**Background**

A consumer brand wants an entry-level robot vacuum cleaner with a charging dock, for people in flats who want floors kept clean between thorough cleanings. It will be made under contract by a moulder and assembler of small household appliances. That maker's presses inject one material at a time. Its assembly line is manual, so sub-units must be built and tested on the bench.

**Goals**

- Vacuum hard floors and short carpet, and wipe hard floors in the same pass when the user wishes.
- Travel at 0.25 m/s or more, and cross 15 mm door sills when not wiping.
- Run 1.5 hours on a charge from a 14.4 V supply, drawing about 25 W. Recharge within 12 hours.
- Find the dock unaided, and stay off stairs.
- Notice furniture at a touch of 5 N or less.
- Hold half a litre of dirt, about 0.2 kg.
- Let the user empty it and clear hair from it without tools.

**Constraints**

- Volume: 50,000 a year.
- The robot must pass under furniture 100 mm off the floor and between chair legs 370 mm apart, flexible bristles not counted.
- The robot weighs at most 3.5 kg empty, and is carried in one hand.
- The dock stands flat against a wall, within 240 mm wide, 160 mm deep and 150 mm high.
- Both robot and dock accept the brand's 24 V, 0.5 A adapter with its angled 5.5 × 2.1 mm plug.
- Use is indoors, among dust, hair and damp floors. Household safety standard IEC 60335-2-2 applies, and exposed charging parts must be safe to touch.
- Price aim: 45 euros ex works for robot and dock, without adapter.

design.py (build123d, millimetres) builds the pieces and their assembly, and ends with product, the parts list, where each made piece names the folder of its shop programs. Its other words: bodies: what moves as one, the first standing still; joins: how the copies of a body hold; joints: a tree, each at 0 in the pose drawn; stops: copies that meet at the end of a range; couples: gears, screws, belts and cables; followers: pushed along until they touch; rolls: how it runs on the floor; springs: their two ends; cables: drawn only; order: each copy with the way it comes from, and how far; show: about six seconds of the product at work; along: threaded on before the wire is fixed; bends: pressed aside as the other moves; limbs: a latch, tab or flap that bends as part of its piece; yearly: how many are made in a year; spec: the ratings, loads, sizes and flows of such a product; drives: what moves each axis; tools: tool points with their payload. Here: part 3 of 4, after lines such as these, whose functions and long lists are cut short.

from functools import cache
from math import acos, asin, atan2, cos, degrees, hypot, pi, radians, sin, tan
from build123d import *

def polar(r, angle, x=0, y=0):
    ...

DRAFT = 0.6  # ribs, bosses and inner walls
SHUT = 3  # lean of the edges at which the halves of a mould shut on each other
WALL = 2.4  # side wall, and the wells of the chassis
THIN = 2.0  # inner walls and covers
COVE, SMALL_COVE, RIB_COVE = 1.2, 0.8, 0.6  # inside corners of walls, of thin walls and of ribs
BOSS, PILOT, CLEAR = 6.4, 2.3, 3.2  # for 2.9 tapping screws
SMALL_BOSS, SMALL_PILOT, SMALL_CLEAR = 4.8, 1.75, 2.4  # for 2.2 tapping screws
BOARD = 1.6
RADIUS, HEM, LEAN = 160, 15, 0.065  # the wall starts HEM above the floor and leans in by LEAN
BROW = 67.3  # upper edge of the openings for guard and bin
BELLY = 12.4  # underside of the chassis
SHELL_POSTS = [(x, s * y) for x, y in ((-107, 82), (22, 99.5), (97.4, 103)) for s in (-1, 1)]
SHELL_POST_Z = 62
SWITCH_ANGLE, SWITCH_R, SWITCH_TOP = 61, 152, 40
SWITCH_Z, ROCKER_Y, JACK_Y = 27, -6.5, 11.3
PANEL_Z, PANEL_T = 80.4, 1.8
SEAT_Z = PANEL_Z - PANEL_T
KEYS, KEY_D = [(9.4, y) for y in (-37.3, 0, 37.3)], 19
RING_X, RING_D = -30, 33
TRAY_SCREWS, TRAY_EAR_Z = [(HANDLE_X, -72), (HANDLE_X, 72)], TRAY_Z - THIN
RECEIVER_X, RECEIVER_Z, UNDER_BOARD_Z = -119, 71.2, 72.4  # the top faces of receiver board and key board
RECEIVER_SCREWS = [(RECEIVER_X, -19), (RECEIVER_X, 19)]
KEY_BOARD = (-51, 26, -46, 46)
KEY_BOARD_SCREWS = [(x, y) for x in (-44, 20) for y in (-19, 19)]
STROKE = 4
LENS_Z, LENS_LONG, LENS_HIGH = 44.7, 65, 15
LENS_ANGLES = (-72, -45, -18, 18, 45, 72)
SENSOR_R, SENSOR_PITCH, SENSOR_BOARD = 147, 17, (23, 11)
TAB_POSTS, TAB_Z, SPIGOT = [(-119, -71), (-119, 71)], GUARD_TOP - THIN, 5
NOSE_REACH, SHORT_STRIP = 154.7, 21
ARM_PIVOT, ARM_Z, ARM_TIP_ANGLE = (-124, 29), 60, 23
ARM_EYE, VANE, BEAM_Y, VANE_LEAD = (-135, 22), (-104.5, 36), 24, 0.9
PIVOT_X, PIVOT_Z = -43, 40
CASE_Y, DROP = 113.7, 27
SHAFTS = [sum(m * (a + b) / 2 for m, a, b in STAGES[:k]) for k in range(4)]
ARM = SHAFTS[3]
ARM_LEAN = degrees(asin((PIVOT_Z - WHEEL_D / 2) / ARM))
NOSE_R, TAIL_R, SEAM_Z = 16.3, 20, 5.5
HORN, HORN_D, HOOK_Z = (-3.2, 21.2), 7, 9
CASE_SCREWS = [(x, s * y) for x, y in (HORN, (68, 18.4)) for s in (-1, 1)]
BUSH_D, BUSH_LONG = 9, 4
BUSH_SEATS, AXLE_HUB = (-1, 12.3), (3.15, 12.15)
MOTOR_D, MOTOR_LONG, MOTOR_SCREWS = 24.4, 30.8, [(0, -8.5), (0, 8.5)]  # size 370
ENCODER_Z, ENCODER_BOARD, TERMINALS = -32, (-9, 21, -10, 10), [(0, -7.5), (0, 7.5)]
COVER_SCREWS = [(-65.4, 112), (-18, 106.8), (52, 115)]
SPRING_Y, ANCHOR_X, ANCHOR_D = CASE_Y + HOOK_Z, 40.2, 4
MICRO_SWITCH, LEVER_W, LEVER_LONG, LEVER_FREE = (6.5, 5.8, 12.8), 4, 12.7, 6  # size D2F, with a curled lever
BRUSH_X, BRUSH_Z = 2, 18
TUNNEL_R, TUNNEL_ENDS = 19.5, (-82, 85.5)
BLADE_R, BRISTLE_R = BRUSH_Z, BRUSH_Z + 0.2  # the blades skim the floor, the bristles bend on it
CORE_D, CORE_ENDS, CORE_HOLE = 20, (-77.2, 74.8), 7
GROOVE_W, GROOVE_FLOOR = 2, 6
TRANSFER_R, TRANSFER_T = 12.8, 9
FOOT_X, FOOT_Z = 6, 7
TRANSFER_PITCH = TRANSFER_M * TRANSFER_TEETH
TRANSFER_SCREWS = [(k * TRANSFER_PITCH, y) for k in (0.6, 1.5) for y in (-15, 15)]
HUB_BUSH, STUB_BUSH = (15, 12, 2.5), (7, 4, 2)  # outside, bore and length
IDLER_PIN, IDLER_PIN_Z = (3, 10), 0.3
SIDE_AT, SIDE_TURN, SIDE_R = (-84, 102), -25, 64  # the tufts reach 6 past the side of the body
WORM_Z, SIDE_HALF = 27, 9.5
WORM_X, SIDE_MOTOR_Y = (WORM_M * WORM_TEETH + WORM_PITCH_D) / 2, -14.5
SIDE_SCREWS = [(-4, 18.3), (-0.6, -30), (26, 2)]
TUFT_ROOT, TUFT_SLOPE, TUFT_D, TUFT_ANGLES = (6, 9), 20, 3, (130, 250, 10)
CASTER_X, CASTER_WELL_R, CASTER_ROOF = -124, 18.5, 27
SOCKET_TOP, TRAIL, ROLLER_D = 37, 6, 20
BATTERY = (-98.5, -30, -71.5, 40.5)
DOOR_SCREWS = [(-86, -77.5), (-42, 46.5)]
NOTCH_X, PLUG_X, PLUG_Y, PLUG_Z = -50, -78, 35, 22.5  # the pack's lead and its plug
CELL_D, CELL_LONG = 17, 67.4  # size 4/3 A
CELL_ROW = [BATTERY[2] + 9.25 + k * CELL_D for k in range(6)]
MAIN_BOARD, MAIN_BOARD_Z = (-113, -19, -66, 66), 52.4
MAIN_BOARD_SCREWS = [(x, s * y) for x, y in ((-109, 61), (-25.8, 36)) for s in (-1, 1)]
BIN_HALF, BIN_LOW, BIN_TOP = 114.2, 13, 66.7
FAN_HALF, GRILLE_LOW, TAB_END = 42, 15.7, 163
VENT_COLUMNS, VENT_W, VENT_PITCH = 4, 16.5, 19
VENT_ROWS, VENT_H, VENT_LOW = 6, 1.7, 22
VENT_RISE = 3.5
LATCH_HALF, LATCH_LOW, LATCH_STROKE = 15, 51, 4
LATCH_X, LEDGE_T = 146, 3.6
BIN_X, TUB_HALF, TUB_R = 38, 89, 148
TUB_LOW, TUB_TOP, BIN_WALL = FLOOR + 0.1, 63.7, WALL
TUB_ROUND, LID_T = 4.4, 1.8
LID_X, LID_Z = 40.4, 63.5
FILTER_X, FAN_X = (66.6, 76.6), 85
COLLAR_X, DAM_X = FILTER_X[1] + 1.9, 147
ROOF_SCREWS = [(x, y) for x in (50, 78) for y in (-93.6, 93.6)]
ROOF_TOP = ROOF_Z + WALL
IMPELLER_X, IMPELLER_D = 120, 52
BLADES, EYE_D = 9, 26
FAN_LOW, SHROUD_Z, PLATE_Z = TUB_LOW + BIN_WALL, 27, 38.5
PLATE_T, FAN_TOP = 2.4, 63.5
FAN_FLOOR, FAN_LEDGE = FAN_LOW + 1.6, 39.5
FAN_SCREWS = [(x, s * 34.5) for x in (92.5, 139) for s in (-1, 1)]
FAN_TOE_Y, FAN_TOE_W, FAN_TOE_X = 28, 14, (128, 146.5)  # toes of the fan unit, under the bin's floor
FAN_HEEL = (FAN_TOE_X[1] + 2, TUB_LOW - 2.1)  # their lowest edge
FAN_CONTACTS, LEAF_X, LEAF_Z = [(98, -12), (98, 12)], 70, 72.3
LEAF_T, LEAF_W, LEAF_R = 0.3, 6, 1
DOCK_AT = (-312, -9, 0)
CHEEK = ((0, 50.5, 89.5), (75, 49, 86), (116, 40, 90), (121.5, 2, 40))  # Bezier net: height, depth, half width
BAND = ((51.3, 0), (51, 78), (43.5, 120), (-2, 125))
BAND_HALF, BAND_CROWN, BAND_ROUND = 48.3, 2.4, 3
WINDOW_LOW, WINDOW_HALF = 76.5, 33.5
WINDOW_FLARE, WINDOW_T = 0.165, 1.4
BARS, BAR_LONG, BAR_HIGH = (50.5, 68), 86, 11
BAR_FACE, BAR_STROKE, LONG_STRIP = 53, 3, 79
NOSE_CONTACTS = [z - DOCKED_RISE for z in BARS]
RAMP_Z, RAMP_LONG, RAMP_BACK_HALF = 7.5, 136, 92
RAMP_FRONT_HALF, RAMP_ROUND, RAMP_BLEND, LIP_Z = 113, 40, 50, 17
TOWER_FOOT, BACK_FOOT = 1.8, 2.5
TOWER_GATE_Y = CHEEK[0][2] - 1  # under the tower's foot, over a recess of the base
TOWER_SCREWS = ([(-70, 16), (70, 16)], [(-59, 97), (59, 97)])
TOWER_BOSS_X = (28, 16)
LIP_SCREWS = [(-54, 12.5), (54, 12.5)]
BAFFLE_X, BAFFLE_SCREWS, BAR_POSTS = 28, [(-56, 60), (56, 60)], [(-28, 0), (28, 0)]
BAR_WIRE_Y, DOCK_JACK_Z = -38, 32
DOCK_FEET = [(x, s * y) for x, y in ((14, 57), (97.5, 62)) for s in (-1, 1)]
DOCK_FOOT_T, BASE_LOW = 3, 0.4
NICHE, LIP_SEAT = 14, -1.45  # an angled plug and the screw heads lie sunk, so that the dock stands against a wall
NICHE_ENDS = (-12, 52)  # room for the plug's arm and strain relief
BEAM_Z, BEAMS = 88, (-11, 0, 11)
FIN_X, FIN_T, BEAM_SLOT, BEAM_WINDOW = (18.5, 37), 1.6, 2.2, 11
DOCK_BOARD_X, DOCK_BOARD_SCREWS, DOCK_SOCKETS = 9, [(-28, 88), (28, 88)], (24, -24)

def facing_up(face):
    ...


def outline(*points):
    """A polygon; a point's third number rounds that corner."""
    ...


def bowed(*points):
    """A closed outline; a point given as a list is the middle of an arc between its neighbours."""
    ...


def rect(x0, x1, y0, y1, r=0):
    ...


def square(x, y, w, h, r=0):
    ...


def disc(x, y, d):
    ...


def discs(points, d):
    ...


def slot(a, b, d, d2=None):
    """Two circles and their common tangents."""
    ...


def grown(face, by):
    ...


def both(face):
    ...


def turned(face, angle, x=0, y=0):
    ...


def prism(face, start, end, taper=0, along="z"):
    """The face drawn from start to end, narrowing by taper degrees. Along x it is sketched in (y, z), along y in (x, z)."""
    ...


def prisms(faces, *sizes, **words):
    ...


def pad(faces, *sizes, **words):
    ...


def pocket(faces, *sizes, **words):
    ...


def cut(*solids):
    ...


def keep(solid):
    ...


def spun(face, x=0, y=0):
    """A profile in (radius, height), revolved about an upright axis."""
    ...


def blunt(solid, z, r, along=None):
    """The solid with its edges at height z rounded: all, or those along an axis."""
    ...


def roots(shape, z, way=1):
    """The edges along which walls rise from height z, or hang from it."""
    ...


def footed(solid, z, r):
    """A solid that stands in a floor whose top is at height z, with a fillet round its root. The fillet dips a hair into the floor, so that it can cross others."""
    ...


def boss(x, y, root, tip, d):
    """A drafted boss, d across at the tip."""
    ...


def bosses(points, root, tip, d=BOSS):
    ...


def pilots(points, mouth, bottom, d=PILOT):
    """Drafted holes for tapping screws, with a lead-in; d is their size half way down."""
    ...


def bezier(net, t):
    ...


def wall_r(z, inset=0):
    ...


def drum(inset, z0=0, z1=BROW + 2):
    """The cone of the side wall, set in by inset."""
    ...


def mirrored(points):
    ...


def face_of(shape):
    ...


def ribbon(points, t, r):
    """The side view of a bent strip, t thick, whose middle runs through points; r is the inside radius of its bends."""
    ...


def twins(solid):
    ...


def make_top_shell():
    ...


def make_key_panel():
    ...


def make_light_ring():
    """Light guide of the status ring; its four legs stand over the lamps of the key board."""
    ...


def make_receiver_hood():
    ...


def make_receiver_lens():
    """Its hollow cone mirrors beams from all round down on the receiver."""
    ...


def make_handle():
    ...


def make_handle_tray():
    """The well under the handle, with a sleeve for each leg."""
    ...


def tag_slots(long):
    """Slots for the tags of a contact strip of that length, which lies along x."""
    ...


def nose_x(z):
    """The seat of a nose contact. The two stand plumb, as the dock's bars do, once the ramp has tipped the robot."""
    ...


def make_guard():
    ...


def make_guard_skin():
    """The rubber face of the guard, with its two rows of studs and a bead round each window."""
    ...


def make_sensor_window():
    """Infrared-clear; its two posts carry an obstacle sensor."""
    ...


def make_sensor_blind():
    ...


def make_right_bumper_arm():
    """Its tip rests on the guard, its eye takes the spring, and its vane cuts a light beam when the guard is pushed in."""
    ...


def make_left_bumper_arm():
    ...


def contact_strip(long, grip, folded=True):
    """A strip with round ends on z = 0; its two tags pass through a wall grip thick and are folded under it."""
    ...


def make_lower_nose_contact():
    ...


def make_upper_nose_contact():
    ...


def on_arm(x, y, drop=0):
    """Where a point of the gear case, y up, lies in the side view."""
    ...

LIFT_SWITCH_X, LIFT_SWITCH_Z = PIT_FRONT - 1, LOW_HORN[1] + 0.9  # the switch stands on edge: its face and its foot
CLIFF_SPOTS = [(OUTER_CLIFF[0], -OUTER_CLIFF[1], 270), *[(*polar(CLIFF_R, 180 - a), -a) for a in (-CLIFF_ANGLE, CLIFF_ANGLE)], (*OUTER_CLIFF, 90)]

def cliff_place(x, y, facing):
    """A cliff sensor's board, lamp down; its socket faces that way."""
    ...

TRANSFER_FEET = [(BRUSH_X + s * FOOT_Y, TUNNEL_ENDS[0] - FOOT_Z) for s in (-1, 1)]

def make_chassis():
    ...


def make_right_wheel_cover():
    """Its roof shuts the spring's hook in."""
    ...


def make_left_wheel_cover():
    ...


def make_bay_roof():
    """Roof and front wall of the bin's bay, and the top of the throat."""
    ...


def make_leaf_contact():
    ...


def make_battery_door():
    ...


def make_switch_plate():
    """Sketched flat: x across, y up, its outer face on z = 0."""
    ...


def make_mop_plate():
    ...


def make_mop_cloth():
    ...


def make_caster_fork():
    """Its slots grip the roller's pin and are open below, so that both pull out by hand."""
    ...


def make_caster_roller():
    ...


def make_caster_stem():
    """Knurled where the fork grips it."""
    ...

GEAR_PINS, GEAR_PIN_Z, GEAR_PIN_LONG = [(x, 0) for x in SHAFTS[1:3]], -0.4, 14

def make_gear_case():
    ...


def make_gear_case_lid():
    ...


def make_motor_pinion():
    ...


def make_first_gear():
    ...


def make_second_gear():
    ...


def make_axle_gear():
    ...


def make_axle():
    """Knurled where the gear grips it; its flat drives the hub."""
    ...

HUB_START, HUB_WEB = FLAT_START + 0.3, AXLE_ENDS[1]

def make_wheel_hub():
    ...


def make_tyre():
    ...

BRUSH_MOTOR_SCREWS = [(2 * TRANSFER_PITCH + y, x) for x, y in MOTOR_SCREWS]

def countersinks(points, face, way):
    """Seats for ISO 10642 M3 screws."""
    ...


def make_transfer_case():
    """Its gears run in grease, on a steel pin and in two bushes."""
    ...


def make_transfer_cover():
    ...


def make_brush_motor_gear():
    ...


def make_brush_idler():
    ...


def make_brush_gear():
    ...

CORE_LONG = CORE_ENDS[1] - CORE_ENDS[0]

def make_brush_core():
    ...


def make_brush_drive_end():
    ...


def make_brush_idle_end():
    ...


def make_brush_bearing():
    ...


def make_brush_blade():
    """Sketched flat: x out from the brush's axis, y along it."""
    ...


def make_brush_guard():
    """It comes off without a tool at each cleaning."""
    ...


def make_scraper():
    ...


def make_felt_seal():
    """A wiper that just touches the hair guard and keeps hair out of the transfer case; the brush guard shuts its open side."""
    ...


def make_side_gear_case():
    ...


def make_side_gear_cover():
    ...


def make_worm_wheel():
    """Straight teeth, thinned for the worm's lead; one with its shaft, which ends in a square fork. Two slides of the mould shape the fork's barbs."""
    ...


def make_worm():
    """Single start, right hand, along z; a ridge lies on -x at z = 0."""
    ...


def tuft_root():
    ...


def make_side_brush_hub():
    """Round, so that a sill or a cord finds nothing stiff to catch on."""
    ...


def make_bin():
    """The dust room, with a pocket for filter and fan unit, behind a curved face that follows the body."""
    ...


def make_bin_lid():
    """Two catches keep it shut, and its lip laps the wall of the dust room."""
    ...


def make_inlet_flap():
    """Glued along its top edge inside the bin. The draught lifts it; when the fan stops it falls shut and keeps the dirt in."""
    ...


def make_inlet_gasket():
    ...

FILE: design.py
def make_filter_gasket():
    with BuildPart() as gasket:
        pad(face_of(rect(-41, 41, FAN_LOW + 0.2, FAN_TOP, 2) - rect(-37.5, 37.5, FAN_LOW + 3.2, FAN_TOP - 3.5, 1)), 0, 3.5)
    return gasket.part


def fan_outline(grow=0):
    return grown(rect(FAN_X, 175, -FAN_HALF, FAN_HALF, 2), grow)


def fan_inlet():
    """The room behind the filter, and the slot from there to under the impeller's eye."""
    room = prism(rect(-39.5, 39.5, FAN_LOW + 1.9, FAN_TOP - 2.3, 1.4), COLLAR_X - 20, FAN_X - 0.4, 1, along="x")
    room = room.fillet(SMALL_COVE, room.faces().sort_by(Axis.X)[-1].edges())
    return room.fuse(prism(rect(-31, 31, FAN_LOW + 2.6, SHROUD_Z, 1), FAN_X - 1, FAN_X + 3, along="x")).solid()


def make_fan_housing():
    half = FAN_HALF + 0.4
    room = prism(fan_outline(-1.2), FAN_TOP, FAN_FLOOR, DRAFT) - prisms(both(rect(COLLAR_X, 180, FAN_LEDGE, half)), FAN_FLOOR, SHROUD_Z, DRAFT)  # the shroud lies on two ledges
    with BuildPart() as housing:
        pad(rect(COLLAR_X, 175, -half, half, 0.8), FAN_TOP, FAN_LOW, DRAFT)
        keep(blunt(prism(rect(COLLAR_X - 5, 180, -half, half), FAN_TOP, FAN_LOW, DRAFT), FAN_LOW, WALL, Axis.X))
        cut(blunt(room, FAN_FLOOR, SMALL_COVE))
        keep(drum(2.2))
        add([footed(boss(x, y, FAN_FLOOR - 0.5, PLATE_Z, 6), FAN_FLOOR, SMALL_COVE) for x, y in FAN_SCREWS])
        pilots(FAN_SCREWS, PLATE_Z, PLATE_Z - 9.4)
        pocket(discs(FAN_SCREWS, 3), PLATE_Z - 11, FAN_LOW, -1)
        cut(fan_inlet())
    return housing.part


def across_toes(side):
    """That side view, as wide as the two toes of the fan unit."""
    return twins(prism(side, 0, 60, along="y") & prism(square(FAN_TOE_Y, 15, FAN_TOE_W, 20), RADIUS, FAN_TOE_X[0], SHUT, along="x"))


def make_fan_grille():
    vents = [square((i - (VENT_COLUMNS - 1) / 2) * VENT_PITCH, VENT_LOW + k * VENT_RISE, VENT_W, VENT_H, 0.6) for i in range(VENT_COLUMNS) for k in range(VENT_ROWS)]
    (tip, step), top = FAN_TOE_X, FAN_LOW - 0.1
    toe = outline((tip, FAN_HEEL[1] + 0.4), FAN_HEEL, (step + 4, GRILLE_LOW - 0.3), (RADIUS, GRILLE_LOW - 0.1), (RADIUS, top), (step, top - 0.2), (step, TUB_LOW - 0.03),
                  (tip + 1.5, TUB_LOW - 0.22), (tip, TUB_LOW - 0.7))
    with BuildPart() as grille:
        add(drum(0, GRILLE_LOW, BIN_TOP) & prism(rect(-FAN_HALF, FAN_HALF, 0, 80), 140, 170, along="x"))
        face = max((f for f in grille.faces() if f.geom_type == GeomType.CONE), key=lambda f: f.area)
        chamfer([edge for edge in face.edges() if edge.center().Z > GRILLE_LOW + 1], 0.8)
        cut(drum(2.2))
        pocket(vents + [rect(-LATCH_HALF, LATCH_HALF, LATCH_LOW, 80, 1)], 140, 170, along="x")
        add([prism(rect(y - 0.7, y + 0.7, 42, 60), 146, 156, -1, along="x") & drum(1) for y in (-39.6, 39.6)])  # locate it in the housing
        add([solid & drum(1.5) for solid in across_toes(toe)])
    return grille.part


def make_fan_shroud():
    """The plate with the impeller's eye, the volute above it, and a dam that parts the inlet from the outlet."""
    top, centre = SHROUD_Z + 1.5, (IMPELLER_X - 0.3, -3)
    scroll = bowed(polar(31, 38, *centre), list(polar(31, 170, *centre)), polar(31, 297, *centre), polar(32.6, 297, *centre), list(polar(32.6, 170, *centre)),
                   polar(32.6, 38, *centre))
    plan, half = rect(FAN_X + 1.8, DAM_X, -40.2, 40.2, 0.8), FAN_LEDGE - 0.15
    dam = blunt(prism(rect(DAM_X - 1.6, DAM_X, -half, half), SHROUD_Z, FAN_FLOOR, 1), FAN_FLOOR, SMALL_COVE, Axis.X)
    with BuildPart() as shroud:
        pad(grown(plan, THIN), SHROUD_Z, top)
        pad(scroll, top, PLATE_Z, DRAFT)
        add(dam)
        fillet(roots(shroud, top) + [min(roots(shroud, SHROUD_Z, -1), key=lambda edge: edge.center().X)], SMALL_COVE)
        keep(prism(plan, FAN_FLOOR, PLATE_Z))
        pocket([disc(IMPELLER_X, 0, EYE_D)] + discs(FAN_SCREWS, 6.7), SHROUD_Z, top)
    return shroud.part


def make_impeller():
    r, low, top = IMPELLER_D / 2, SHROUD_Z + 2.1, PLATE_Z - 0.8
    back = top - 1.4
    blade = facing_up(Face(Wire([Edge.make_three_point_arc(polar(11.5, 3), polar(19, -22), polar(r - 1, -47))]).offset_2d(0.7)))
    with BuildPart() as impeller:
        pad(disc(0, 0, IMPELLER_D + 4 * SMALL_COVE), back, top)
        pad([turned(blade, k * 360 / BLADES) for k in range(BLADES)], back, low, 1)
        pad(disc(0, 0, 6.4), back, low + 1.5, 4)
        fillet(roots(impeller, back, -1), SMALL_COVE)
        keep(prism(disc(0, 0, IMPELLER_D), low, top))
        pocket(disc(0, 0, 1.98), low, top)
    return impeller.part


FAN_MOTOR_SCREWS = [(IMPELLER_X + x, y) for x, y in MOTOR_SCREWS]
PLATE_TOP = PLATE_Z + PLATE_T


def make_fan_plate():
    """Carries the motor, the latch's guides and the latch's spring."""
    x = LATCH_X
    guide = outline((x - 2.2, 15.3), (x, 15.3), (x, 17), (x + 2, 17), (x + 2, 15.3), (x + 6.5, 15.3), (x + 6.5, 17.4), (x + 4, 19.2), (x - 2.2, 19.2))
    with BuildPart() as plate:
        pad(face_of(rect(FAN_X + 1.6, 170, -40.3, 40.3, 1) & disc(0, 0, 2 * wall_r(PLATE_TOP, 2.4))), PLATE_Z, PLATE_TOP)
        pad(both(guide), PLATE_TOP, FAN_TOP - 0.2, DRAFT)
        pad(disc(x + 1, 0, 3.4), PLATE_TOP, PLATE_TOP + 3, 5)
        pocket([disc(IMPELLER_X, 0, 6.5)] + discs(FAN_SCREWS, CLEAR), PLATE_Z, PLATE_TOP)
        pocket([disc(*polar(29, a, IMPELLER_X), 4) for a in (215, 245, 275)], PLATE_Z, PLATE_TOP)  # cooling air for the motor, which leaves by the latch
        countersinks(FAN_MOTOR_SCREWS, PLATE_Z, 1)
    return plate.part


def make_fan_lid():
    top = FAN_TOP + LID_T
    with BuildPart() as lid:
        pad(face_of(fan_outline() & disc(0, 0, 2 * wall_r(top, 2.3))), FAN_TOP, top)
        bosses(FAN_SCREWS, FAN_TOP, PLATE_TOP, 8.8)
        pocket(discs(FAN_SCREWS, 6), PLATE_TOP + THIN, top, -DRAFT)
        pocket(discs(FAN_SCREWS, CLEAR), PLATE_TOP, PLATE_TOP + THIN)
        pocket([rect(LATCH_X - 2.9, 170, -9.3, 9.3), rect(LATCH_X + 2.4, 170, -LATCH_HALF, LATCH_HALF)], FAN_TOP, top)
        pocket([Pos(x, y) * f for x, y in FAN_CONTACTS for f in tag_slots(SHORT_STRIP)], FAN_TOP, top)
    return lid.part


def make_fan_contact():
    return contact_strip(SHORT_STRIP, LID_T)


LEDGE_Z = LATCH_LOW + LATCH_STROKE


def make_bin_latch():
    """Pressed down by its ledge; its hook stands behind a rib of the shell."""
    x, top = LATCH_X, LEDGE_Z + LEDGE_T - 0.1
    with BuildPart() as latch:
        pad(face_of(rect(-16.9, 16.9, 47, FAN_TOP - 0.02) - rect(-3.2, 3.2, 40, LEDGE_Z)), x, x + 2, along="x")
        nose = spun(outline((0, LEDGE_Z - 1), (wall_r(LEDGE_Z - 1, 0.2), LEDGE_Z - 1), (wall_r(top, 0.2), top, 1.2), (x - 10, top + 0.2), (0, top + 0.2)))
        add(prism(rect(0.4 - LATCH_HALF, LATCH_HALF - 0.4, LEDGE_Z, top + 1), x + 2, 165, DRAFT, along="x") & Rot(0, 0, 41) * nose)
        pad(outline((x, 61), (x + 2, 61), (x + 2, BROW + 2.9), (x + 1.3, BROW + 2.9), (x - 2, BROW - 0.3), (x - 2, 65)), -9, 9, along="y")
        pad(disc(x + 1, 0, 2), LEDGE_Z, LEDGE_Z - 3)
    return latch.part


# ---------------------------------------------------------------- dock

@cache
def cheek(inset=0):
    net = [(z - inset * up, deep - inset * side, half - inset * side) for (z, deep, half), up, side in zip(CHEEK, (0, 0.25, 0.8, 1), (1, 1, 0.8, 0.1))]
    sections, back = [], -2 - inset / 4
    for k in range(9):
        z, deep, half = bezier(net, k / 8)
        inner, reach = 36 - inset / 4, deep - back
        curve = Edge.make_bezier((back, half, z), (back + 0.62 * reach, half - 0.03 * reach, z), (deep, inner + 0.66 * (half - inner), z), (deep, inner, z))
        sections.append(Wire([curve, Edge.make_line((deep, inner, z), (back, inner, z)), Edge.make_line((back, inner, z), (back, half, z))]))
    return Solid.make_loft(sections)


@cache
def band_form(inset=0):
    """The crowned middle of the tower, drawn wider than it stays."""
    sections = []
    for y, lift in ((-52 - inset, 0), (0, BAND_CROWN), (52 + inset, 0)):
        (x0, z0), (x1, z1), (x2, z2), (x3, z3) = BAND
        net = [(x0 - inset, y, z0 - 1 - inset), (x1 - inset, y, z1), (x2 - 0.72 * inset + lift / 3, y, z2 - 0.8 * inset + lift * 0.7),
               (x3 - inset / 4, y, z3 - inset + lift)]
        heel = (net[3][0], y, net[0][2])
        sections.append(Wire([Edge.make_bezier(*net), Edge.make_line(net[3], heel), Edge.make_line(heel, net[0])]))
    return Solid.make_loft(sections)


@cache
def tower_body(inset=0):
    half = BAND_HALF - inset
    band = band_form(inset * 1.2) & prism(outline((-half, -5), (half, -5), (half - 2.6, 135), (2.6 - half, 135)), -5, 60, 0.7, along="x")
    face = max((f for f in band.faces() if f.geom_type != GeomType.PLANE), key=lambda f: f.area)
    band = band.solid().fillet(BAND_ROUND - inset, face.edges().sort_by(Axis.Y)[::3])
    return band.fuse(cheek(inset), cheek(inset).mirror(Plane.XZ)).solid()


def ramp_form(inset=0):
    """The ramp's top: a flat that rises a little toward the front, with slopes at its sides and its toe."""
    flat = outline((-30, -52), (RAMP_LONG - 22, -84, 16), (RAMP_LONG - 22, 84, 16), (-30, 52))
    mound = prism(flat, 0, -13, -77)
    mound = mound.fillet(RAMP_BLEND, mound.faces().sort_by(Axis.Z)[-1].edges().filter_by(lambda edge: edge.center().X > -29))
    return Pos(BAR_FACE, 0, RAMP_Z - inset) * Rot(0, -DRAFT, 0) * Pos(-BAR_FACE, 0, 0) * mound


def window_room(grow=0):
    low, half = WINDOW_LOW - grow, WINDOW_HALF + grow
    wide = half + (140 - low) * WINDOW_FLARE
    return prism(outline((-half, low, 3), (half, low, 3), (wide, 140), (-wide, 140)), 2 - grow, 75, along="x")


def bar_outline(z, grow=0):
    half = (BAR_LONG - BAR_HIGH) / 2
    return slot((-half, z), (half, z), BAR_HIGH + 2 * grow)


def make_dock_tower():
    with BuildPart() as tower:
        add(tower_body())
        keep(prism(rect(0, 70, -100, 100), TOWER_FOOT, 140))
        cut(ramp_form(), tower_body(2.2))
        cut(window_room() - band_form(WINDOW_T), window_room(-4))
        pocket([bar_outline(z, 0.4) for z in BARS], 40, 60, along="x")
        for points, tip in (*zip(TOWER_SCREWS, TOWER_BOSS_X), (BAFFLE_SCREWS, BAFFLE_X + THIN)):
            add([prism(disc(y, z, 5.8), tip, 55, -1, along="x") & tower_body(1.1) for y, z in points])
            cut(*[prism(disc(y, z, PILOT + 0.1), tip, 55, 0.8, along="x") & tower_body(1.8) for y, z in points])
    return tower.part


def make_dock_window():
    with BuildPart() as window:
        add(band_form() & window_room(-0.15))
        cut(band_form(WINDOW_T - 0.05))
    return window.part


def ramp_outline(grow=0):
    return grown(outline((-4, -RAMP_BACK_HALF, 3), (RAMP_LONG, -RAMP_FRONT_HALF, RAMP_ROUND), (RAMP_LONG, RAMP_FRONT_HALF, RAMP_ROUND),
                         (-4, RAMP_BACK_HALF, 3)), grow)


def lip_holes(reach=0):
    return prisms(discs(LIP_SCREWS, 6), -6 - reach, LIP_SEAT, along="x") + prisms(discs(LIP_SCREWS, CLEAR), LIP_SEAT, 1, along="x")


def lip_root():
    """The fillet between the ramp and the lip; it ends short of the tower's feet."""
    lip = prism(rect(-40, -0.12, -150, 150), 0.9, LIP_Z, DRAFT)
    corner = (ramp_form(0.03).fuse(lip) & prism(rect(-1, THIN, -78, 78), 1, RAMP_Z + 2)).solid()
    front = corner.faces().filter_by(lambda f: f.normal_at().X > 0.9).sort_by(Axis.X)[0]
    return corner.fillet(THIN / 2, [e for e in front.edges() if e.bounding_box().max.Z < RAMP_Z]) - ramp_form(1)


def make_dock_base():
    with BuildPart() as base:
        pad(ramp_outline(), BASE_LOW, 12, 1)
        keep(ramp_form())
        pad(ramp_outline(), BASE_LOW, TOWER_FOOT, 1)
        hollow, tips = prism(ramp_outline(-4), 0, 12, 1) & ramp_form(THIN), BASE_LOW + 0.2
        ribs = [rect(x - 0.7, x + 0.7, -88, 88) for x in (30, 60, 85, 110)] + [rect(-1, RAMP_LONG - 3, y - 0.7, y + 0.7) for y in (-45, -15, 15, 45)]
        below = prism(ramp_outline(), 0, tips)
        cells = (hollow - below - prisms(ribs, tips, 9, -DRAFT)).solids()
        coved = lambda cell: cell.fillet(RIB_COVE, [e for e in cell.edges() if e.bounding_box().min.Z > tips + 1])
        cut(hollow & below, *[coved(cell) if abs(cell.center().Y) < 45 else cell for cell in cells])  # the cells under the caster's track have round roots
        seats = [face_of(disc(x, y, 10.4) - [square(x + a, y + b, 2.6, 2.6, 0.6) for a in (-2, 2) for b in (-2, 2)]) for x, y in DOCK_FEET]
        add([prism(f, DOCK_FOOT_T, 9) & ramp_form(1) for f in seats])
        pad(rect(-3.7, -0.1, 1 - RAMP_BACK_HALF, RAMP_BACK_HALF - 1, 1), 0.9, LIP_Z, DRAFT)  # lip behind the tower
        add(lip_root())
        pad(rect(45.8, 47.6, -30, 30), RAMP_Z - 1, RAMP_Z + 2.5)  # locates the tower's foot
        cut(*lip_holes())
        pocket(rect(0, 2, TOWER_GATE_Y - 1.5, TOWER_GATE_Y + 1.2, 0.4), TOWER_FOOT, TOWER_FOOT - 0.5)
        grip = [Pos(BAR_FACE, 0, RAMP_Z) * Rot(0, -DRAFT, 0) * prism(square(2 + 3 * k, 0, 1.4, 60), 0.2, -0.4, 20) for k in range(15)]
        cut(*grip)  # grooves where the caster stands
    return base.part


def make_dock_bar():
    """The sprung carrier of a charging contact; x = 0 is its face."""
    with BuildPart() as bar:
        pad(bar_outline(0, -0.1), -12, 0, 1, along="x")
        cut(Plane.YZ.location * blunt(prism(bar_outline(0, -1.8), -12, -THIN, 1), -THIN, RIB_COVE))
        pad(discs(BAR_POSTS, 4.2), BAFFLE_X - BAR_FACE, -1, -0.7, along="x")
        pocket(discs(BAR_POSTS, SMALL_PILOT + 0.1), BAFFLE_X - BAR_FACE, BAFFLE_X - BAR_FACE + 9, 0.8, along="x")
        pocket(tag_slots(LONG_STRIP), 1, -THIN - 1, along="x")
    return bar.part


def make_dock_strip():
    return contact_strip(LONG_STRIP, THIN)


def make_dock_back():
    with BuildPart() as back:
        add(tower_body(2.4))
        keep(prism(rect(-100, 100, BACK_FOOT, 140), 0, THIN, along="x"))
        cut(ramp_form(-0.7))
        pad([rect(y - 0.6, y + 0.6, 14, 108) for y in (-40, -14, 14, 40)] + [rect(-76, 76, z - 0.6, z + 0.6) for z in (48, 80)], THIN, THIN + 3, 1, along="x")
        for points, tip in zip(TOWER_SCREWS, TOWER_BOSS_X):
            pad(discs(points, 9), tip, THIN, -1, along="x")
            pocket(discs(points, 6), tip - THIN, 0, -1, along="x")
            pocket(discs(points, CLEAR), tip - THIN, tip, along="x")
        pad(discs(LIP_SCREWS, BOSS), 10.5, THIN, -1, along="x")
        pocket(discs(LIP_SCREWS, PILOT + 0.1), 0, 9.2, 0.8, along="x")
        niche = rect(*NICHE_ENDS, DOCK_JACK_Z - 9, DOCK_JACK_Z + 9, 2)
        add(Plane.YZ.location * footed(blunt(prism(grown(niche, THIN), 0, NICHE + THIN, 1), NICHE + THIN, 1.5 * THIN), THIN, THIN / 2))
        cut(Plane.YZ.location * blunt(prism(niche, 0, NICHE, 1), NICHE, THIN / 2))
        pocket(disc(0, DOCK_JACK_Z, 8.1), NICHE, NICHE + THIN, along="x")
    return back.part


def make_dock_baffle():
    """Guides the two bars, carries the board, and shapes its three beams: a slot holds the middle one to 7 degrees each way, and a fin that
    covers the inner half of each side lamp keeps its beam within 8 degrees of its own side."""
    front, side = BAFFLE_X + THIN, BEAMS[2]
    fins = [square(s * y, BEAM_Z, FIN_T, 11) for y in ((BEAM_SLOT + FIN_T) / 2, side - FIN_T / 2) for s in (-1, 1)]
    windows = [square(0, BEAM_Z, BEAM_SLOT, 8)] + [square(s * (side + BEAM_WINDOW / 2), BEAM_Z, BEAM_WINDOW, 8) for s in (-1, 1)]
    posts = [(y, z) for z in BARS for y, _ in BAR_POSTS]
    with BuildPart() as baffle:
        pad(outline((-62, 42, 4), (62, 42, 4), (62, 68, 4), (35, 80), (32, 99, 3), (-32, 99, 3), (-35, 80), (-62, 68, 4)), BAFFLE_X, front, along="x")
        pad(fins, BAFFLE_X, FIN_X[0], DRAFT, along="x")
        pad(fins, front, FIN_X[1], DRAFT, along="x")
        pad([square(y, z, 1.6, BAR_HIGH) for z in BARS for y in (-16, 16)], front, BAR_FACE - 12 - BAR_STROKE, 1, along="x")  # stops for the bars
        pad(discs(DOCK_BOARD_SCREWS, SMALL_BOSS), DOCK_BOARD_X, BAFFLE_X, -DRAFT, along="x")
        pocket(discs(DOCK_BOARD_SCREWS, SMALL_PILOT), DOCK_BOARD_X, DOCK_BOARD_X + 7, along="x")
        pocket(discs(posts, 4.6) + discs(BAFFLE_SCREWS, CLEAR) + windows + discs([(BAR_WIRE_Y, z) for z in BARS], 5), BAFFLE_X, front, along="x")
    return baffle.part


# ---------------------------------------------------------------- bare boards

def bare_board(face, holes):
    with BuildPart() as board:
        pad(face, 0, BOARD)
        pocket(holes, 0, BOARD)
    return board.part

def make_main_board():
    return bare_board(rect(*MAIN_BOARD, 2), discs(MAIN_BOARD_SCREWS, CLEAR))


def make_key_board():
    return bare_board(rect(*KEY_BOARD, 2), discs(KEY_BOARD_SCREWS, 2.7))


RECEIVER_BOARD = (RECEIVER_X - 8, RECEIVER_X + 8, -23, 23)
DOCK_BOARD = (-42, 42, BEAM_Z - 13, BEAM_Z + 13)


def make_receiver_board():
    return bare_board(rect(*RECEIVER_BOARD, 2), discs(RECEIVER_SCREWS, 2.7))


def make_sensor_board():
    return bare_board(square(0, 0, *SENSOR_BOARD, 1), [disc(-SENSOR_PITCH / 2, 0, SMALL_CLEAR), disc(SENSOR_PITCH / 2, 0, 2.1)])


def make_encoder_board():
    return bare_board(rect(*ENCODER_BOARD, 2), [disc(0, 0, 3)] + discs(TERMINALS, 1.6))


def make_dock_board():
    return bare_board(rect(*DOCK_BOARD, 2), discs(DOCK_BOARD_SCREWS, 2.7))


# ---------------------------------------------------------------- springs and bought parts

def tube(outer, bore, long):
    with BuildPart() as part:
        pad(face_of(disc(0, 0, outer) - disc(0, 0, bore)), 0, long)
    return part.part


WHEEL_SPRING_ENDS = (on_arm(*HORN)[0] + SMALL_BOSS / 2 + 0.05, ANCHOR_X - ANCHOR_D / 2 - 0.05)
BUMPER_SPRING_END = ARM_EYE[1] - 2.2
SPRINGS = {  # wire, outside, active coils, free length, fitted length, ends
    "wheel": (0.9, 7, 54, 60.5, WHEEL_SPRING_ENDS[1] - WHEEL_SPRING_ENDS[0], "hooks"),  # its hooks reach on past these ends, round horn and anchor
    "bumper": (0.5, 4.6, 42, 28.5, 2 * BUMPER_SPRING_END, "hooks"),
    "latch": (0.45, 4.6, 11, 21, LEDGE_Z - PLATE_TOP, "closed"),
    "bar": (0.42, 6.2, 11, 25.5, BAR_FACE - THIN - BAFFLE_X - THIN, "closed"),
}


def spring(name):
    wire, outer, _, _, fitted, _ = SPRINGS[name]
    return tube(outer, outer - 2 * wire, fitted)


def make_wheel_spring():
    return spring("wheel")


def make_bumper_spring():
    return spring("bumper")


def make_latch_spring():
    return spring("latch")


def make_bar_spring():
    return spring("bar")


def pan_screw(d, long, head, high, point):
    with BuildPart() as screw:
        add(spun(outline((0, -long), (point[0] / 2, -long), (d / 2, point[1] - long), (d / 2, 0), (head / 2, 0), (head / 2, 0.55 * high), (0.32 * head, high),
                         (0, high))))
        pocket([square(0, 0, 0.55 * head, 0.13 * head), square(0, 0, 0.13 * head, 0.55 * head)], high, 0.4 * high)
    return screw.part


def tapping_screw(d, long):
    return pan_screw(d, long, 1.9 * d, 0.83 * d, (0.2 * d, 0.8 * d))


def m3_pan_screw(long):
    return pan_screw(3, long, 5.6, 2.4, (2.3, 0.36))


def m3_countersunk_screw(long):
    with BuildPart() as screw:
        add(spun(outline((0, -long), (1.2, -long), (1.5, 0.3 - long), (1.5, -1.86), (3.36, 0), (0, 0))))
        pocket(outline(*[polar(1.15, a) for a in range(0, 360, 60)]), 0, -1.1)
    return screw.part


def dowel(d, long):
    with BuildPart() as pin:
        add(spun(outline((0, 0), (0.4 * d, 0), (d / 2, 0.1 * d), (d / 2, long - 0.1 * d), (0.4 * d, long), (0, long))))
    return pin.part


MOTOR_TAP = 4.5  # depth of the M3 holes in a motor's face


def motor_can(d, long, boss, shaft, screws, tags=1.6):
    """Its face is z = 0, and the shaft points to +z."""
    with BuildPart() as can:
        add(spun(outline((shaft / 2 + 0.03, -long), (d / 2, -long, 0.8), (d / 2, 0, 0.8), (boss / 2, 0), (boss / 2, 1.8), (shaft / 2 + 0.03, 1.8))))
        pocket(discs(screws, 3), 0, -MOTOR_TAP)
        pad([square(x, y, 1.4, 0.5) for x, y in TERMINALS], -long, -long - tags)
    return can.part


def motor_shaft(d, back, front, flat=None):
    with BuildPart() as shaft:
        pad(disc(0, 0, d), -back, front)
        if flat:
            pocket(rect(-d, d, flat - d / 2, d), 2.4, front)
    return shaft.part


def side_motor():
    with BuildPart() as can:
        pad(face_of(disc(0, 0, 20) & square(0, 0, 22, 15)), -25, 0)
        pad(disc(0, 0, 6), 0, 1.6)
        pad(disc(0, 0, 10), -27, -25)
        pad([square(x, 8.5, 1.4, 3) for x in (-4, 4)], -23.3, -22.8)
        pocket(disc(0, 0, 2.06), -24, 2)
    return can.part


def battery_pack():
    """Twelve cells in two nested layers, in a sleeve. Its plug and the socket on the robot's lead are one block in the free corner."""
    x0, low, rise = (BATTERY[0] + BATTERY[1] - CELL_LONG) / 2, BELLY + 2.3 + CELL_D / 2, CELL_D * cos(radians(30))
    centres = [(y, low) for y in CELL_ROW] + [(y + CELL_D / 2, low + rise) for y in CELL_ROW]
    with BuildPart() as pack:
        cells = prisms(discs(centres, CELL_D + 0.2), x0, x0 + CELL_LONG, along="x")
        add([cell.fillet(1, cell.edges().filter_by(GeomType.CIRCLE)) for cell in cells])
        pad(outline(centres[0], centres[5], centres[11], centres[6]), x0, x0 + CELL_LONG, along="x")
        pad(square(PLUG_Y, PLUG_Z, 8, 10, 0.5), PLUG_X - 18, PLUG_X, along="x")
    return pack.part


LEVER_PIVOT = (-1, 0, MICRO_SWITCH[2] - 1.4)


def lift_switch():
    """On edge: its face is x = 0, its foot z = 0."""
    (deep, wide, high), (x, _, z) = MICRO_SWITCH, LEVER_PIVOT
    with BuildPart() as switch:
        pad(rect(-deep, 0, -wide / 2, wide / 2), 0, high)
        pad([square(0, high / 2 + k * 5.08, 0.9, 0.5) for k in (-1, 0, 1)], -deep, -deep - 3.5, along="x")
        pocket([disc(x, z, 1.26), rect(x, 0, z - 0.55, z + 0.55)], -LEVER_W / 2 - 0.05, LEVER_W / 2 + 0.05, along="y")
    return switch.part


def lift_lever():
    (x, _, z), end = LEVER_PIVOT, LEVER_PIVOT[2] - LEVER_LONG + 0.4
    with BuildPart() as lever:
        pad([disc(x, z, 1.2), ribbon([(x, z), (0.7, z), (LEVER_FREE - 1.6, end)], 0.3, 0.3), disc(LEVER_FREE - 1.1, end, 2.2)], -LEVER_W / 2, LEVER_W / 2, along="y")
    return lever.part


def interrupter():
    with BuildPart() as fork:
        pad(square(0, 0, 13, 6), 0, 10)
        pocket(square(0, 0, 5, 8), 3, 10)
    return fork.part


def rocker_switch():
    """Its two wings spring out behind the panel."""
    wing = outline((9, -9.5), (9.5, -9.5), (10.3, -2.6), (10.3, -1.95), (9.5, -1.95), (9.3, -8), (9, -8))
    with BuildPart() as switch:
        pad(square(0, 0, 19, 12.7), -11, 0)
        pocket([square(s * 9, 0, 2.4, 5.2) for s in (-1, 1)], -8, -0.5)
        add([Rot(0, 0, a) * prism(wing, -2.2, 2.2, along="y") for a in (0, 180)])
        pad(square(0, 0, 7.8, 4.8), -17.1, -11)
        pad(square(0, 0, 21, 15), 0, 2)
        pad(outline((-8.3, 2), (8.3, 2), (8.3, 5.1), (-8.3, 3)), -5, 5, along="y")
    return switch.part


def dc_jack():
    with BuildPart() as jack:
        add(spun(outline((0, -13), (3.25, -13), (3.25, -8), (4, -8), (4, 0), (5, 0), (5, 2), (2.85, 2), (2.85, -7), (1, -7), (1, 0.5), (0, 0.5))))
    return jack.part


def jack_nut():
    with BuildPart() as nut:
        pad(outline(*[polar(7.5, a) for a in range(30, 390, 60)]), 0, 4)
        pocket(disc(0, 0, 8), 0, 4)
    return nut.part


def rubber_foot():
    with BuildPart() as foot:
        add(spun(outline((0, 0), (5, 0), (4.2, -DOCK_FOOT_T), (0, -DOCK_FOOT_T))))
    return foot.part


def bristle_strip():
    """As the blade: x out from the brush's axis, y along it."""
    with BuildPart() as strip:
        pad(rect(GROOVE_FLOOR, CORE_D / 2, 0, CORE_LONG), -GROOVE_W / 2, GROOVE_W / 2)
        pad([outline((CORE_D / 2, y - 1.6), (BRISTLE_R, y - 3), (BRISTLE_R, y + 3), (CORE_D / 2, y + 1.6)) for y in range(4, int(CORE_LONG), 8)], -0.9, 0.9)
    return strip.part


def bristle_tuft():
    straight = 9
    spread = ((26, 3, 12, 3.6, 2.7), (38, 1.2, 5, 5, 2.2), (51, 0.7, 1, 6.5, 1.7), (SIDE_R, 0.55, 0, 8, 1.5))  # radius, height, slope, width, thickness
    sections = [tuft_root() * Pos(0, 0, straight) * Rot(0, 0, 90) * Wire.make_circle(TUFT_D / 2)]
    sections += [Pos(r, 0, z) * Rot(0, 90 + slope, 0) * Rot(0, 0, 90) * Wire.make_ellipse(wide / 2, thick / 2) for r, z, slope, wide, thick in spread]
    with BuildPart() as tuft:
        add(tuft_root() * Rot(0, 0, 90) * prism(disc(0, 0, TUFT_D), 0, straight))
        add(Solid.make_loft(sections))
    return tuft.part


def filter_cartridge():
    """A frame round pleated paper."""
    (a, b), z0, z1 = FILTER_X, FAN_LOW, TUB_TOP - 0.2
    zigzag = [(a + 1 + 7 * (k % 2), -39.5 + k * 79 / 24) for k in range(25)]
    with BuildPart() as cartridge:
        pad(face_of(rect(-41.8, 41.8, z0, z1, COVE) - rect(-37.5, 37.5, z0 + 3, z1 - 3)), a, b, along="x")
        pad(outline(*zigzag, *[(x + 1, y) for x, y in zigzag[::-1]]), z0 + 2, z1 - 2)
    return cartridge.part


# ---------------------------------------------------------------- places

SIDES = (-1, 1)  # copy 1 is the left one
UP, DOWN = [0, 0, 1], [0, 0, -1]
FORE, AFT = [-1, 0, 0], [1, 0, 0]
FLIP = Rot(180, 0, 0)
HERE = Location()
GUARD = Pos(-STROKE, 0, 0)
DOCK = Location(DOCK_AT)
SIDE = Pos(*SIDE_AT) * Rot(0, 0, SIDE_TURN)
TUFTS = [SIDE * Rot(0, 0, a) for a in TUFT_ANGLES]
FACING_AFT = Plane.YZ.location
FACING_FORE = Plane((0, 0, 0), x_dir=(0, -1, 0), z_dir=FORE).location
MODULES = [Plane((PIVOT_X, s * CASE_Y, PIVOT_Z), x_dir=(cos(radians(ARM_LEAN)), 0, -sin(radians(ARM_LEAN))), z_dir=(0, s, 0)).location for s in SIDES]
AXLES = [m * Pos(ARM, 0) for m in MODULES]
TRANSFER = Plane((BRUSH_X, TUNNEL_ENDS[0], BRUSH_Z), x_dir=UP, z_dir=(0, -1, 0)).location
BRUSH_MOTOR = TRANSFER * Pos(2 * TRANSFER_PITCH, 0) * Rot(0, 0, 90)
ROLLER = Plane((BRUSH_X, CORE_ENDS[0], BRUSH_Z), x_dir=UP, z_dir=(0, 1, 0)).location
STRIPS = [ROLLER * Rot(0, 0, a) * Rot(90, 0, 0) for a in range(0, 360, 90)]
WORM = SIDE * Pos(WORM_X, 0, WORM_Z) * Rot(-90, 0, 0)
SIDE_MOTOR = WORM * Pos(0, 0, SIDE_MOTOR_Y) * Rot(0, 0, 180)
FAN_MOTOR = Pos(IMPELLER_X, 0, PLATE_TOP) * FLIP
SWITCH_PLATE = Rot(0, 0, SWITCH_ANGLE) * Pos(SWITCH_R - 0.05, 0) * FACING_AFT
LENSES = [GUARD * Rot(0, 0, -a) for a in LENS_ANGLES]
EYES = [lens * Pos(BOARD - SENSOR_R, 0, LENS_Z) * FACING_FORE * Rot(0, 0, 180) for lens in LENSES]
NOSE_SEATS = [GUARD * Pos(nose_x(z), 0, z) * FACING_FORE for z in NOSE_CONTACTS]
CLIFFS = [cliff_place(*at) for at in CLIFF_SPOTS]
LIFT_SWITCHES = [Pos(LIFT_SWITCH_X, s * SPRING_Y, LIFT_SWITCH_Z) for s in SIDES]
ENCODERS = [m * Pos(0, 0, ENCODER_Z) * FLIP for m in MODULES]
RECEIVER, DOCK_PCB = Pos(0, 0, RECEIVER_Z - BOARD), DOCK * Pos(DOCK_BOARD_X - BOARD, 0) * FACING_AFT
DOCK_BARS = [DOCK * Pos(BAR_FACE, 0, z) for z in BARS]
BAR_POST_ENDS = [DOCK * Pos(BAFFLE_X, y, z) * FACING_FORE for z in BARS for y, _ in BAR_POSTS]
SPIGOT_TOPS = [Pos(x, y, TAB_Z + THIN + 0.15) for x, y in TAB_POSTS] + [Pos(x, y, ARM_Z + WALL + 0.15) for x, y in mirrored([ARM_PIVOT])]
MAIN_TOP, KEY_LOW, SPRING_Z = MAIN_BOARD_Z + BOARD, UNDER_BOARD_Z - BOARD, on_arm(*HORN)[1]


def heads_up(points, z, frame=HERE):
    return [frame * Pos(x, y, z) for x, y in points]


def heads_down(points, z, frame=HERE):
    return [frame * Pos(x, y, z) * FLIP for x, y in points]


def leaning(x, z):
    """Tips a piece about (x, z) until it lies on a drafted wall of the bin."""
    return Pos(x, 0, z) * Rot(0, -DRAFT, 0) * Pos(-x, 0, -z)


FLAP = leaning(BIN_X + BIN_WALL, TUB_TOP) * Pos(BIN_X + BIN_WALL, 0) * FACING_AFT


def heads_fore(points, x):
    return [DOCK * Pos(x, y, z) * FACING_FORE for y, z in points]


if __name__ == "__main__":
    screw, long_screw, m3_screw = tapping_screw(2.9, 9.5), tapping_screw(2.9, 13), m3_pan_screw(6)
    small_screw, washer, pin, jack, nut = tapping_screw(2.2, 6.5), tube(7, 3.2, 0.5), dowel(2, GEAR_PIN_LONG), dc_jack(), jack_nut()
    sensor_board, flat_screw = make_sensor_board(), m3_countersunk_screw(6)
    placed = lambda part, places: [place * part for place in places]
    assembly = Compound(children=[
        HERE * make_chassis(),  # Chassis-1
        HERE * make_top_shell(),  # Top shell-1
        *placed(screw, heads_down(SHELL_POSTS, SHELL_POST_Z - WALL)),  # Shell screw
        HERE * make_key_panel(),  # Key panel-1
        Pos(RING_X, 0, PANEL_Z) * make_light_ring(),  # Light ring-1
        HERE * make_receiver_hood(),  # Receiver hood-1
        HERE * make_receiver_lens(),  # Receiver lens-1
        HERE * make_handle(),  # Handle-1
        HERE * make_handle_tray(),  # Handle tray-1
        *placed(small_screw, heads_down(TRAY_SCREWS, TRAY_EAR_Z)),  # Tray screw
        Pos(0, 0, KEY_LOW) * make_key_board(),  # Key board-1
        *placed(tube(9, 8, SEAT_Z - UNDER_BOARD_Z), heads_up(KEYS, UNDER_BOARD_Z)),  # Touch spring
        RECEIVER * make_receiver_board(),  # Receiver board-1
        *placed(small_screw, heads_down(KEY_BOARD_SCREWS, KEY_LOW) + heads_down(RECEIVER_SCREWS, 0, RECEIVER)),  # Top board screw

        GUARD * make_guard(),  # Guard-1
        GUARD * make_guard_skin(),  # Guard skin-1
        *placed(make_sensor_window(), LENSES),  # Sensor window
        *placed(sensor_board, EYES + CLIFFS),  # Sensor board
        *placed(small_screw, [board * Pos(-SENSOR_PITCH / 2, 0) * FLIP for board in EYES + CLIFFS]),  # Sensor screw
        *placed(make_sensor_blind(), [board * Pos(0, 0, BOARD) * Rot(0, -90, 0) for board in EYES]),  # Sensor blind
        NOSE_SEATS[0] * make_lower_nose_contact(),  # Lower nose contact-1
        NOSE_SEATS[1] * make_upper_nose_contact(),  # Upper nose contact-1
        HERE * make_left_bumper_arm(),  # Left bumper arm-1
        HERE * make_right_bumper_arm(),  # Right bumper arm-1
        Pos(ARM_EYE[0], -BUMPER_SPRING_END, ARM_Z + WALL / 2) * Rot(-90, 0, 0) * make_bumper_spring(),  # Bumper spring-1
        *placed(washer, SPIGOT_TOPS),  # Post washer
        *placed(screw, [top * Pos(0, 0, 0.5) for top in SPIGOT_TOPS]),  # Post screw

        *placed(make_gear_case(), MODULES),  # Gear case
        *placed(make_gear_case_lid(), MODULES),  # Gear case lid
        *placed(small_screw, [p for m in MODULES for p in heads_down(CASE_SCREWS, SEAM_Z - THIN, m)]),  # Case screw
        *placed(motor_can(MOTOR_D, MOTOR_LONG, 6.4, 2, MOTOR_SCREWS, 3.4), MODULES),  # Wheel motor
        *placed(motor_shaft(2, 38.5, 7.4), MODULES),  # Wheel motor shaft
        *placed(m3_pan_screw(5), [p for m in MODULES for p in heads_up(MOTOR_SCREWS, THIN, m)]),  # Wheel motor screw
        *placed(make_encoder_board(), ENCODERS),  # Encoder board
        *placed(tube(12, 2.05, 2.5), [m * Pos(0, 0, -38.5) for m in MODULES]),  # Encoder magnet
        *placed(make_motor_pinion(), MODULES),  # Motor pinion
        *placed(pin, [p for m in MODULES for p in heads_up(GEAR_PINS, GEAR_PIN_Z, m)]),  # Gear pin
        *placed(make_first_gear(), [m * Pos(SHAFTS[1], 0) for m in MODULES]),  # First gear
        *placed(make_second_gear(), [m * Pos(SHAFTS[2], 0) for m in MODULES]),  # Second gear
        *placed(make_axle_gear(), AXLES),  # Axle gear
        *placed(make_axle(), AXLES),  # Axle
        *placed(tube(BUSH_D, 6, BUSH_LONG), [a * Pos(0, 0, z) for a in AXLES for z in BUSH_SEATS]),  # Bush
        *placed(make_wheel_hub(), AXLES),  # Wheel hub
        *placed(make_tyre(), AXLES),  # Tyre
        *placed(m3_screw, [a * Pos(0, 0, HUB_WEB + THIN) for a in AXLES]),  # Hub screw
        *placed(make_wheel_spring(), [Pos(WHEEL_SPRING_ENDS[0], s * SPRING_Y, SPRING_Z) * Rot(0, 90, 0) for s in SIDES]),  # Wheel spring
        HERE * make_left_wheel_cover(),  # Left wheel cover-1
        HERE * make_right_wheel_cover(),  # Right wheel cover-1
        *placed(screw, heads_up(mirrored(COVER_SCREWS), PIVOT_Z + THIN)),  # Cover screw
        *placed(lift_switch(), LIFT_SWITCHES),  # Lift switch
        *placed(lift_lever(), LIFT_SWITCHES),  # Lift switch plunger

        Pos(CASTER_X, 0) * make_caster_fork(),  # Caster fork-1
        Pos(CASTER_X, 0, SOCKET_TOP + 0.2) * make_caster_stem(),  # Caster stem-1
        Pos(CASTER_X + TRAIL, 0, ROLLER_D / 2) * Rot(90, 0, 0) * make_caster_roller(),  # Caster roller-1
        Pos(CASTER_X + TRAIL, 9, ROLLER_D / 2) * Rot(90, 0, 0) * dowel(3, 18),  # Caster pin-1

        TRANSFER * make_transfer_case(),  # Transfer case-1
        TRANSFER * tube(*HUB_BUSH),  # Hub bush-1
        TRANSFER * Pos(0, 0, TRANSFER_T) * tube(*STUB_BUSH),  # Stub bush-1
        TRANSFER * Pos(TRANSFER_PITCH, 0, IDLER_PIN_Z) * dowel(*IDLER_PIN),  # Idler pin-1
        TRANSFER * make_transfer_cover(),  # Transfer cover-1
        *placed(small_screw, heads_up(TRANSFER_SCREWS, TRANSFER_T + THIN, TRANSFER)),  # Transfer screw
        *placed(screw, heads_up(TRANSFER_FEET, BRUSH_Z + FOOT_X + WALL)),  # Foot screw
        BRUSH_MOTOR * motor_can(27.7, 53, 7, 4, MOTOR_SCREWS),  # Brush motor-1
        TRANSFER * Pos(2 * TRANSFER_PITCH, 0) * motor_shaft(4, 6, 8.4, 3.5),  # Brush motor shaft-1
        *placed(flat_screw, heads_up(BRUSH_MOTOR_SCREWS, WALL, TRANSFER) + heads_down(FAN_MOTOR_SCREWS, PLATE_Z)),  # Motor screw
        TRANSFER * Pos(2 * TRANSFER_PITCH, 0) * make_brush_motor_gear(),  # Brush motor gear-1
        TRANSFER * Pos(TRANSFER_PITCH, 0) * make_brush_idler(),  # Brush idler-1
        TRANSFER * make_brush_gear(),  # Brush gear-1
        TRANSFER * make_felt_seal(),  # Felt seal-1
        ROLLER * make_brush_core(),  # Brush core-1
        ROLLER * FLIP * make_brush_drive_end(),  # Brush drive end-1
        ROLLER * Pos(0, 0, CORE_LONG) * make_brush_idle_end(),  # Brush idle end-1
        *placed(bristle_strip(), STRIPS[::2]),  # Bristle strip
        *placed(make_brush_blade(), STRIPS[1::2]),  # Brush blade
        Pos(BRUSH_X, TUNNEL_ENDS[1], BRUSH_Z) * Rot(-90, 0, 0) * make_brush_bearing(),  # Brush bearing-1
        HERE * make_brush_guard(),  # Brush guard-1
        Pos(BRUSH_X + 21.8, 0, BELLY - 2.5) * Rot(0, 135, 0) * make_scraper(),  # Scraper-1

        SIDE * make_side_gear_case(),  # Side gear case-1
        SIDE * make_side_gear_cover(),  # Side gear cover-1
        *placed(long_screw, heads_up(SIDE_SCREWS, WORM_Z + THIN, SIDE)),  # Side case screw
        SIDE_MOTOR * side_motor(),  # Side motor-1
        SIDE_MOTOR * motor_shaft(2, 23.5, 14),  # Side motor shaft-1
        WORM * make_worm(),  # Worm-1
        SIDE * make_worm_wheel(),  # Worm wheel-1
        SIDE * make_side_brush_hub(),  # Side brush hub-1
        *placed(bristle_tuft(), TUFTS),  # Bristle tuft

        Pos(0, 0, MAIN_BOARD_Z) * make_main_board(),  # Main board-1
        *placed(interrupter(), heads_up(mirrored([(VANE[0], BEAM_Y)]), MAIN_TOP)),  # Bump sensor
        *placed(screw, heads_up(MAIN_BOARD_SCREWS, MAIN_TOP)),  # Main board screw
        HERE * battery_pack(),  # Battery-1
        HERE * make_battery_door(),  # Battery door-1
        *placed(small_screw, heads_down(DOOR_SCREWS, BELLY - THIN)),  # Door screw
        SWITCH_PLATE * make_switch_plate(),  # Switch plate-1
        SWITCH_PLATE * Pos(ROCKER_Y, SWITCH_Z) * rocker_switch(),  # Main switch-1
        *placed(jack, [SWITCH_PLATE * Pos(JACK_Y, SWITCH_Z), DOCK * Pos(NICHE, 0, DOCK_JACK_Z) * FACING_FORE]),  # DC socket
        *placed(nut, [SWITCH_PLATE * Pos(JACK_Y, SWITCH_Z, -1.9) * FLIP, DOCK * Pos(NICHE + THIN, 0, DOCK_JACK_Z) * FACING_AFT]),  # Socket nut
        HERE * make_bay_roof(),  # Bay roof-1
        *placed(screw, heads_up(ROOF_SCREWS, ROOF_TOP)),  # Roof screw
        *placed(make_leaf_contact(), [Pos(LEAF_X, y, LEAF_Z) for _, y in FAN_CONTACTS]),  # Leaf contact
        *placed(tapping_screw(2.2, 4.5), [Pos(LEAF_X, y, LEAF_Z + LEAF_T) for _, y in FAN_CONTACTS]),  # Leaf screw
        HERE * make_mop_plate(),  # Mop plate-1
        HERE * make_mop_cloth(),  # Mop cloth-1

        HERE * make_bin(),  # Bin-1
        HERE * make_bin_lid(),  # Bin lid-1
        *placed(dowel(2, 8), [Pos(LID_X, s * (TUB_HALF - 8.2), LID_Z) * Rot(-90 * s, 0, 0) for s in SIDES]),  # Lid pin
        leaning(BIN_X, TUB_TOP) * Pos(BIN_X, 0) * FACING_FORE * make_inlet_gasket(),  # Inlet gasket-1
        FLAP * make_inlet_flap(),  # Inlet flap-1
        leaning(FILTER_X[0], FAN_LOW) * filter_cartridge(),  # Filter-1
        leaning(COLLAR_X, FAN_TOP) * Pos(COLLAR_X, 0) * FACING_FORE * make_filter_gasket(),  # Filter gasket-1
        HERE * make_fan_housing(),  # Fan housing-1
        HERE * make_fan_grille(),  # Fan grille-1
        HERE * make_fan_shroud(),  # Fan shroud-1
        HERE * make_fan_plate(),  # Fan plate-1
        HERE * make_fan_lid(),  # Fan lid-1
        *placed(long_screw, heads_up(FAN_SCREWS, PLATE_TOP + THIN)),  # Fan screw
        FAN_MOTOR * motor_can(32, 20, 6.4, 2, MOTOR_SCREWS),  # Fan motor-1
        FAN_MOTOR * motor_shaft(2, 19, 11),  # Fan motor shaft-1
        Pos(IMPELLER_X, 0) * make_impeller(),  # Impeller-1
        *placed(make_fan_contact(), heads_up(FAN_CONTACTS, FAN_TOP + LID_T)),  # Fan contact
        HERE * make_bin_latch(),  # Bin latch-1
        Pos(LATCH_X + 1, 0, PLATE_TOP) * make_latch_spring(),  # Latch spring-1

        DOCK * make_dock_base(),  # Dock base-1
        DOCK * make_dock_tower(),  # Dock tower-1
        DOCK * make_dock_window(),  # Dock window-1
        DOCK * make_dock_back(),  # Dock back-1
        DOCK * make_dock_baffle(),  # Dock baffle-1
        DOCK_PCB * make_dock_board(),  # Dock board-1
        *placed(make_dock_bar(), DOCK_BARS),  # Dock bar
        *placed(make_dock_strip(), [bar * FACING_AFT for bar in DOCK_BARS]),  # Dock strip
        *placed(make_bar_spring(), [end * Pos(0, 0, -THIN) * FLIP for end in BAR_POST_ENDS]),  # Bar spring
        *placed(tube(6, 2.7, 0.5), BAR_POST_ENDS),  # Bar washer
        *placed(small_screw, [end * Pos(0, 0, 0.5) for end in BAR_POST_ENDS]),  # Bar screw
        *placed(small_screw, heads_fore(DOCK_BOARD_SCREWS, DOCK_BOARD_X - BOARD)),  # Dock board screw
        *placed(screw, heads_fore(BAFFLE_SCREWS, BAFFLE_X) + [p for at, tip in zip(TOWER_SCREWS, TOWER_BOSS_X) for p in heads_fore(at, tip - THIN)]),  # Dock screw
        *placed(screw, heads_fore(LIP_SCREWS, LIP_SEAT)),  # Dock base screw
        *placed(rubber_foot(), heads_up(DOCK_FEET, DOCK_FOOT_T, DOCK)),  # Dock foot
    ])


# ---------------------------------------------------------------- the product

def made(material, finish, *names, **more):
    return {name: {"folder": name.lower().replace(" ", "_"), "material": material, "finish": finish, **more} for name in names}


def bought(what, *names, **more):
    return {name: {"bought": what, **more} for name in names}


def motor(what, name, grams, tapped=True):
    threads = [{"male": False, "d": 3, "pitch": 0.5, "from": [x, y, 0], "to": [x, y, -MOTOR_TAP]} for x, y in MOTOR_SCREWS] * tapped
    return {**bought(what, name, grams=grams, finish="zinc steel", material="steel DC01", threads=threads),
            **bought(what, name + " shaft", finish="steel", material="steel C45")}


def each(name, *numbers):
    """Copies by number: each(name, 4) is 1 to 4, each(name, 5, 8) is 5 to 8."""
    first, last = (1, *numbers) if len(numbers) == 1 else numbers
    return [f"{name}-{k}" for k in range(first, last + 1)]


def one(*names, k=1):
    return [f"{name}-{k}" for name in names]


def spot(place, x=0, y=0, z=0):
    return [round(v, 3) for v in (place * Pos(x, y, z)).position]


def put(copies, way=None, travel=40, **more):
    step = {"put": [copies] if isinstance(copies, str) else copies, **more}
    return {**step, "from": [round(v, 5) for v in way], "travel": travel} if way else step


def group(name, *steps):
    return {"group": name, "steps": list(steps)}


def hinge(name, on, moves, at, axis, **more):
    return {"name": name, "type": "hinge", "on": on, "moves": moves, "at": list(at), "axis": list(axis), **more}


def slide(name, on, moves, at, axis, stroke, **more):
    return {"name": name, "type": "slide", "on": on, "moves": moves, "at": list(at), "axis": list(axis), "range": [0, stroke], **more}
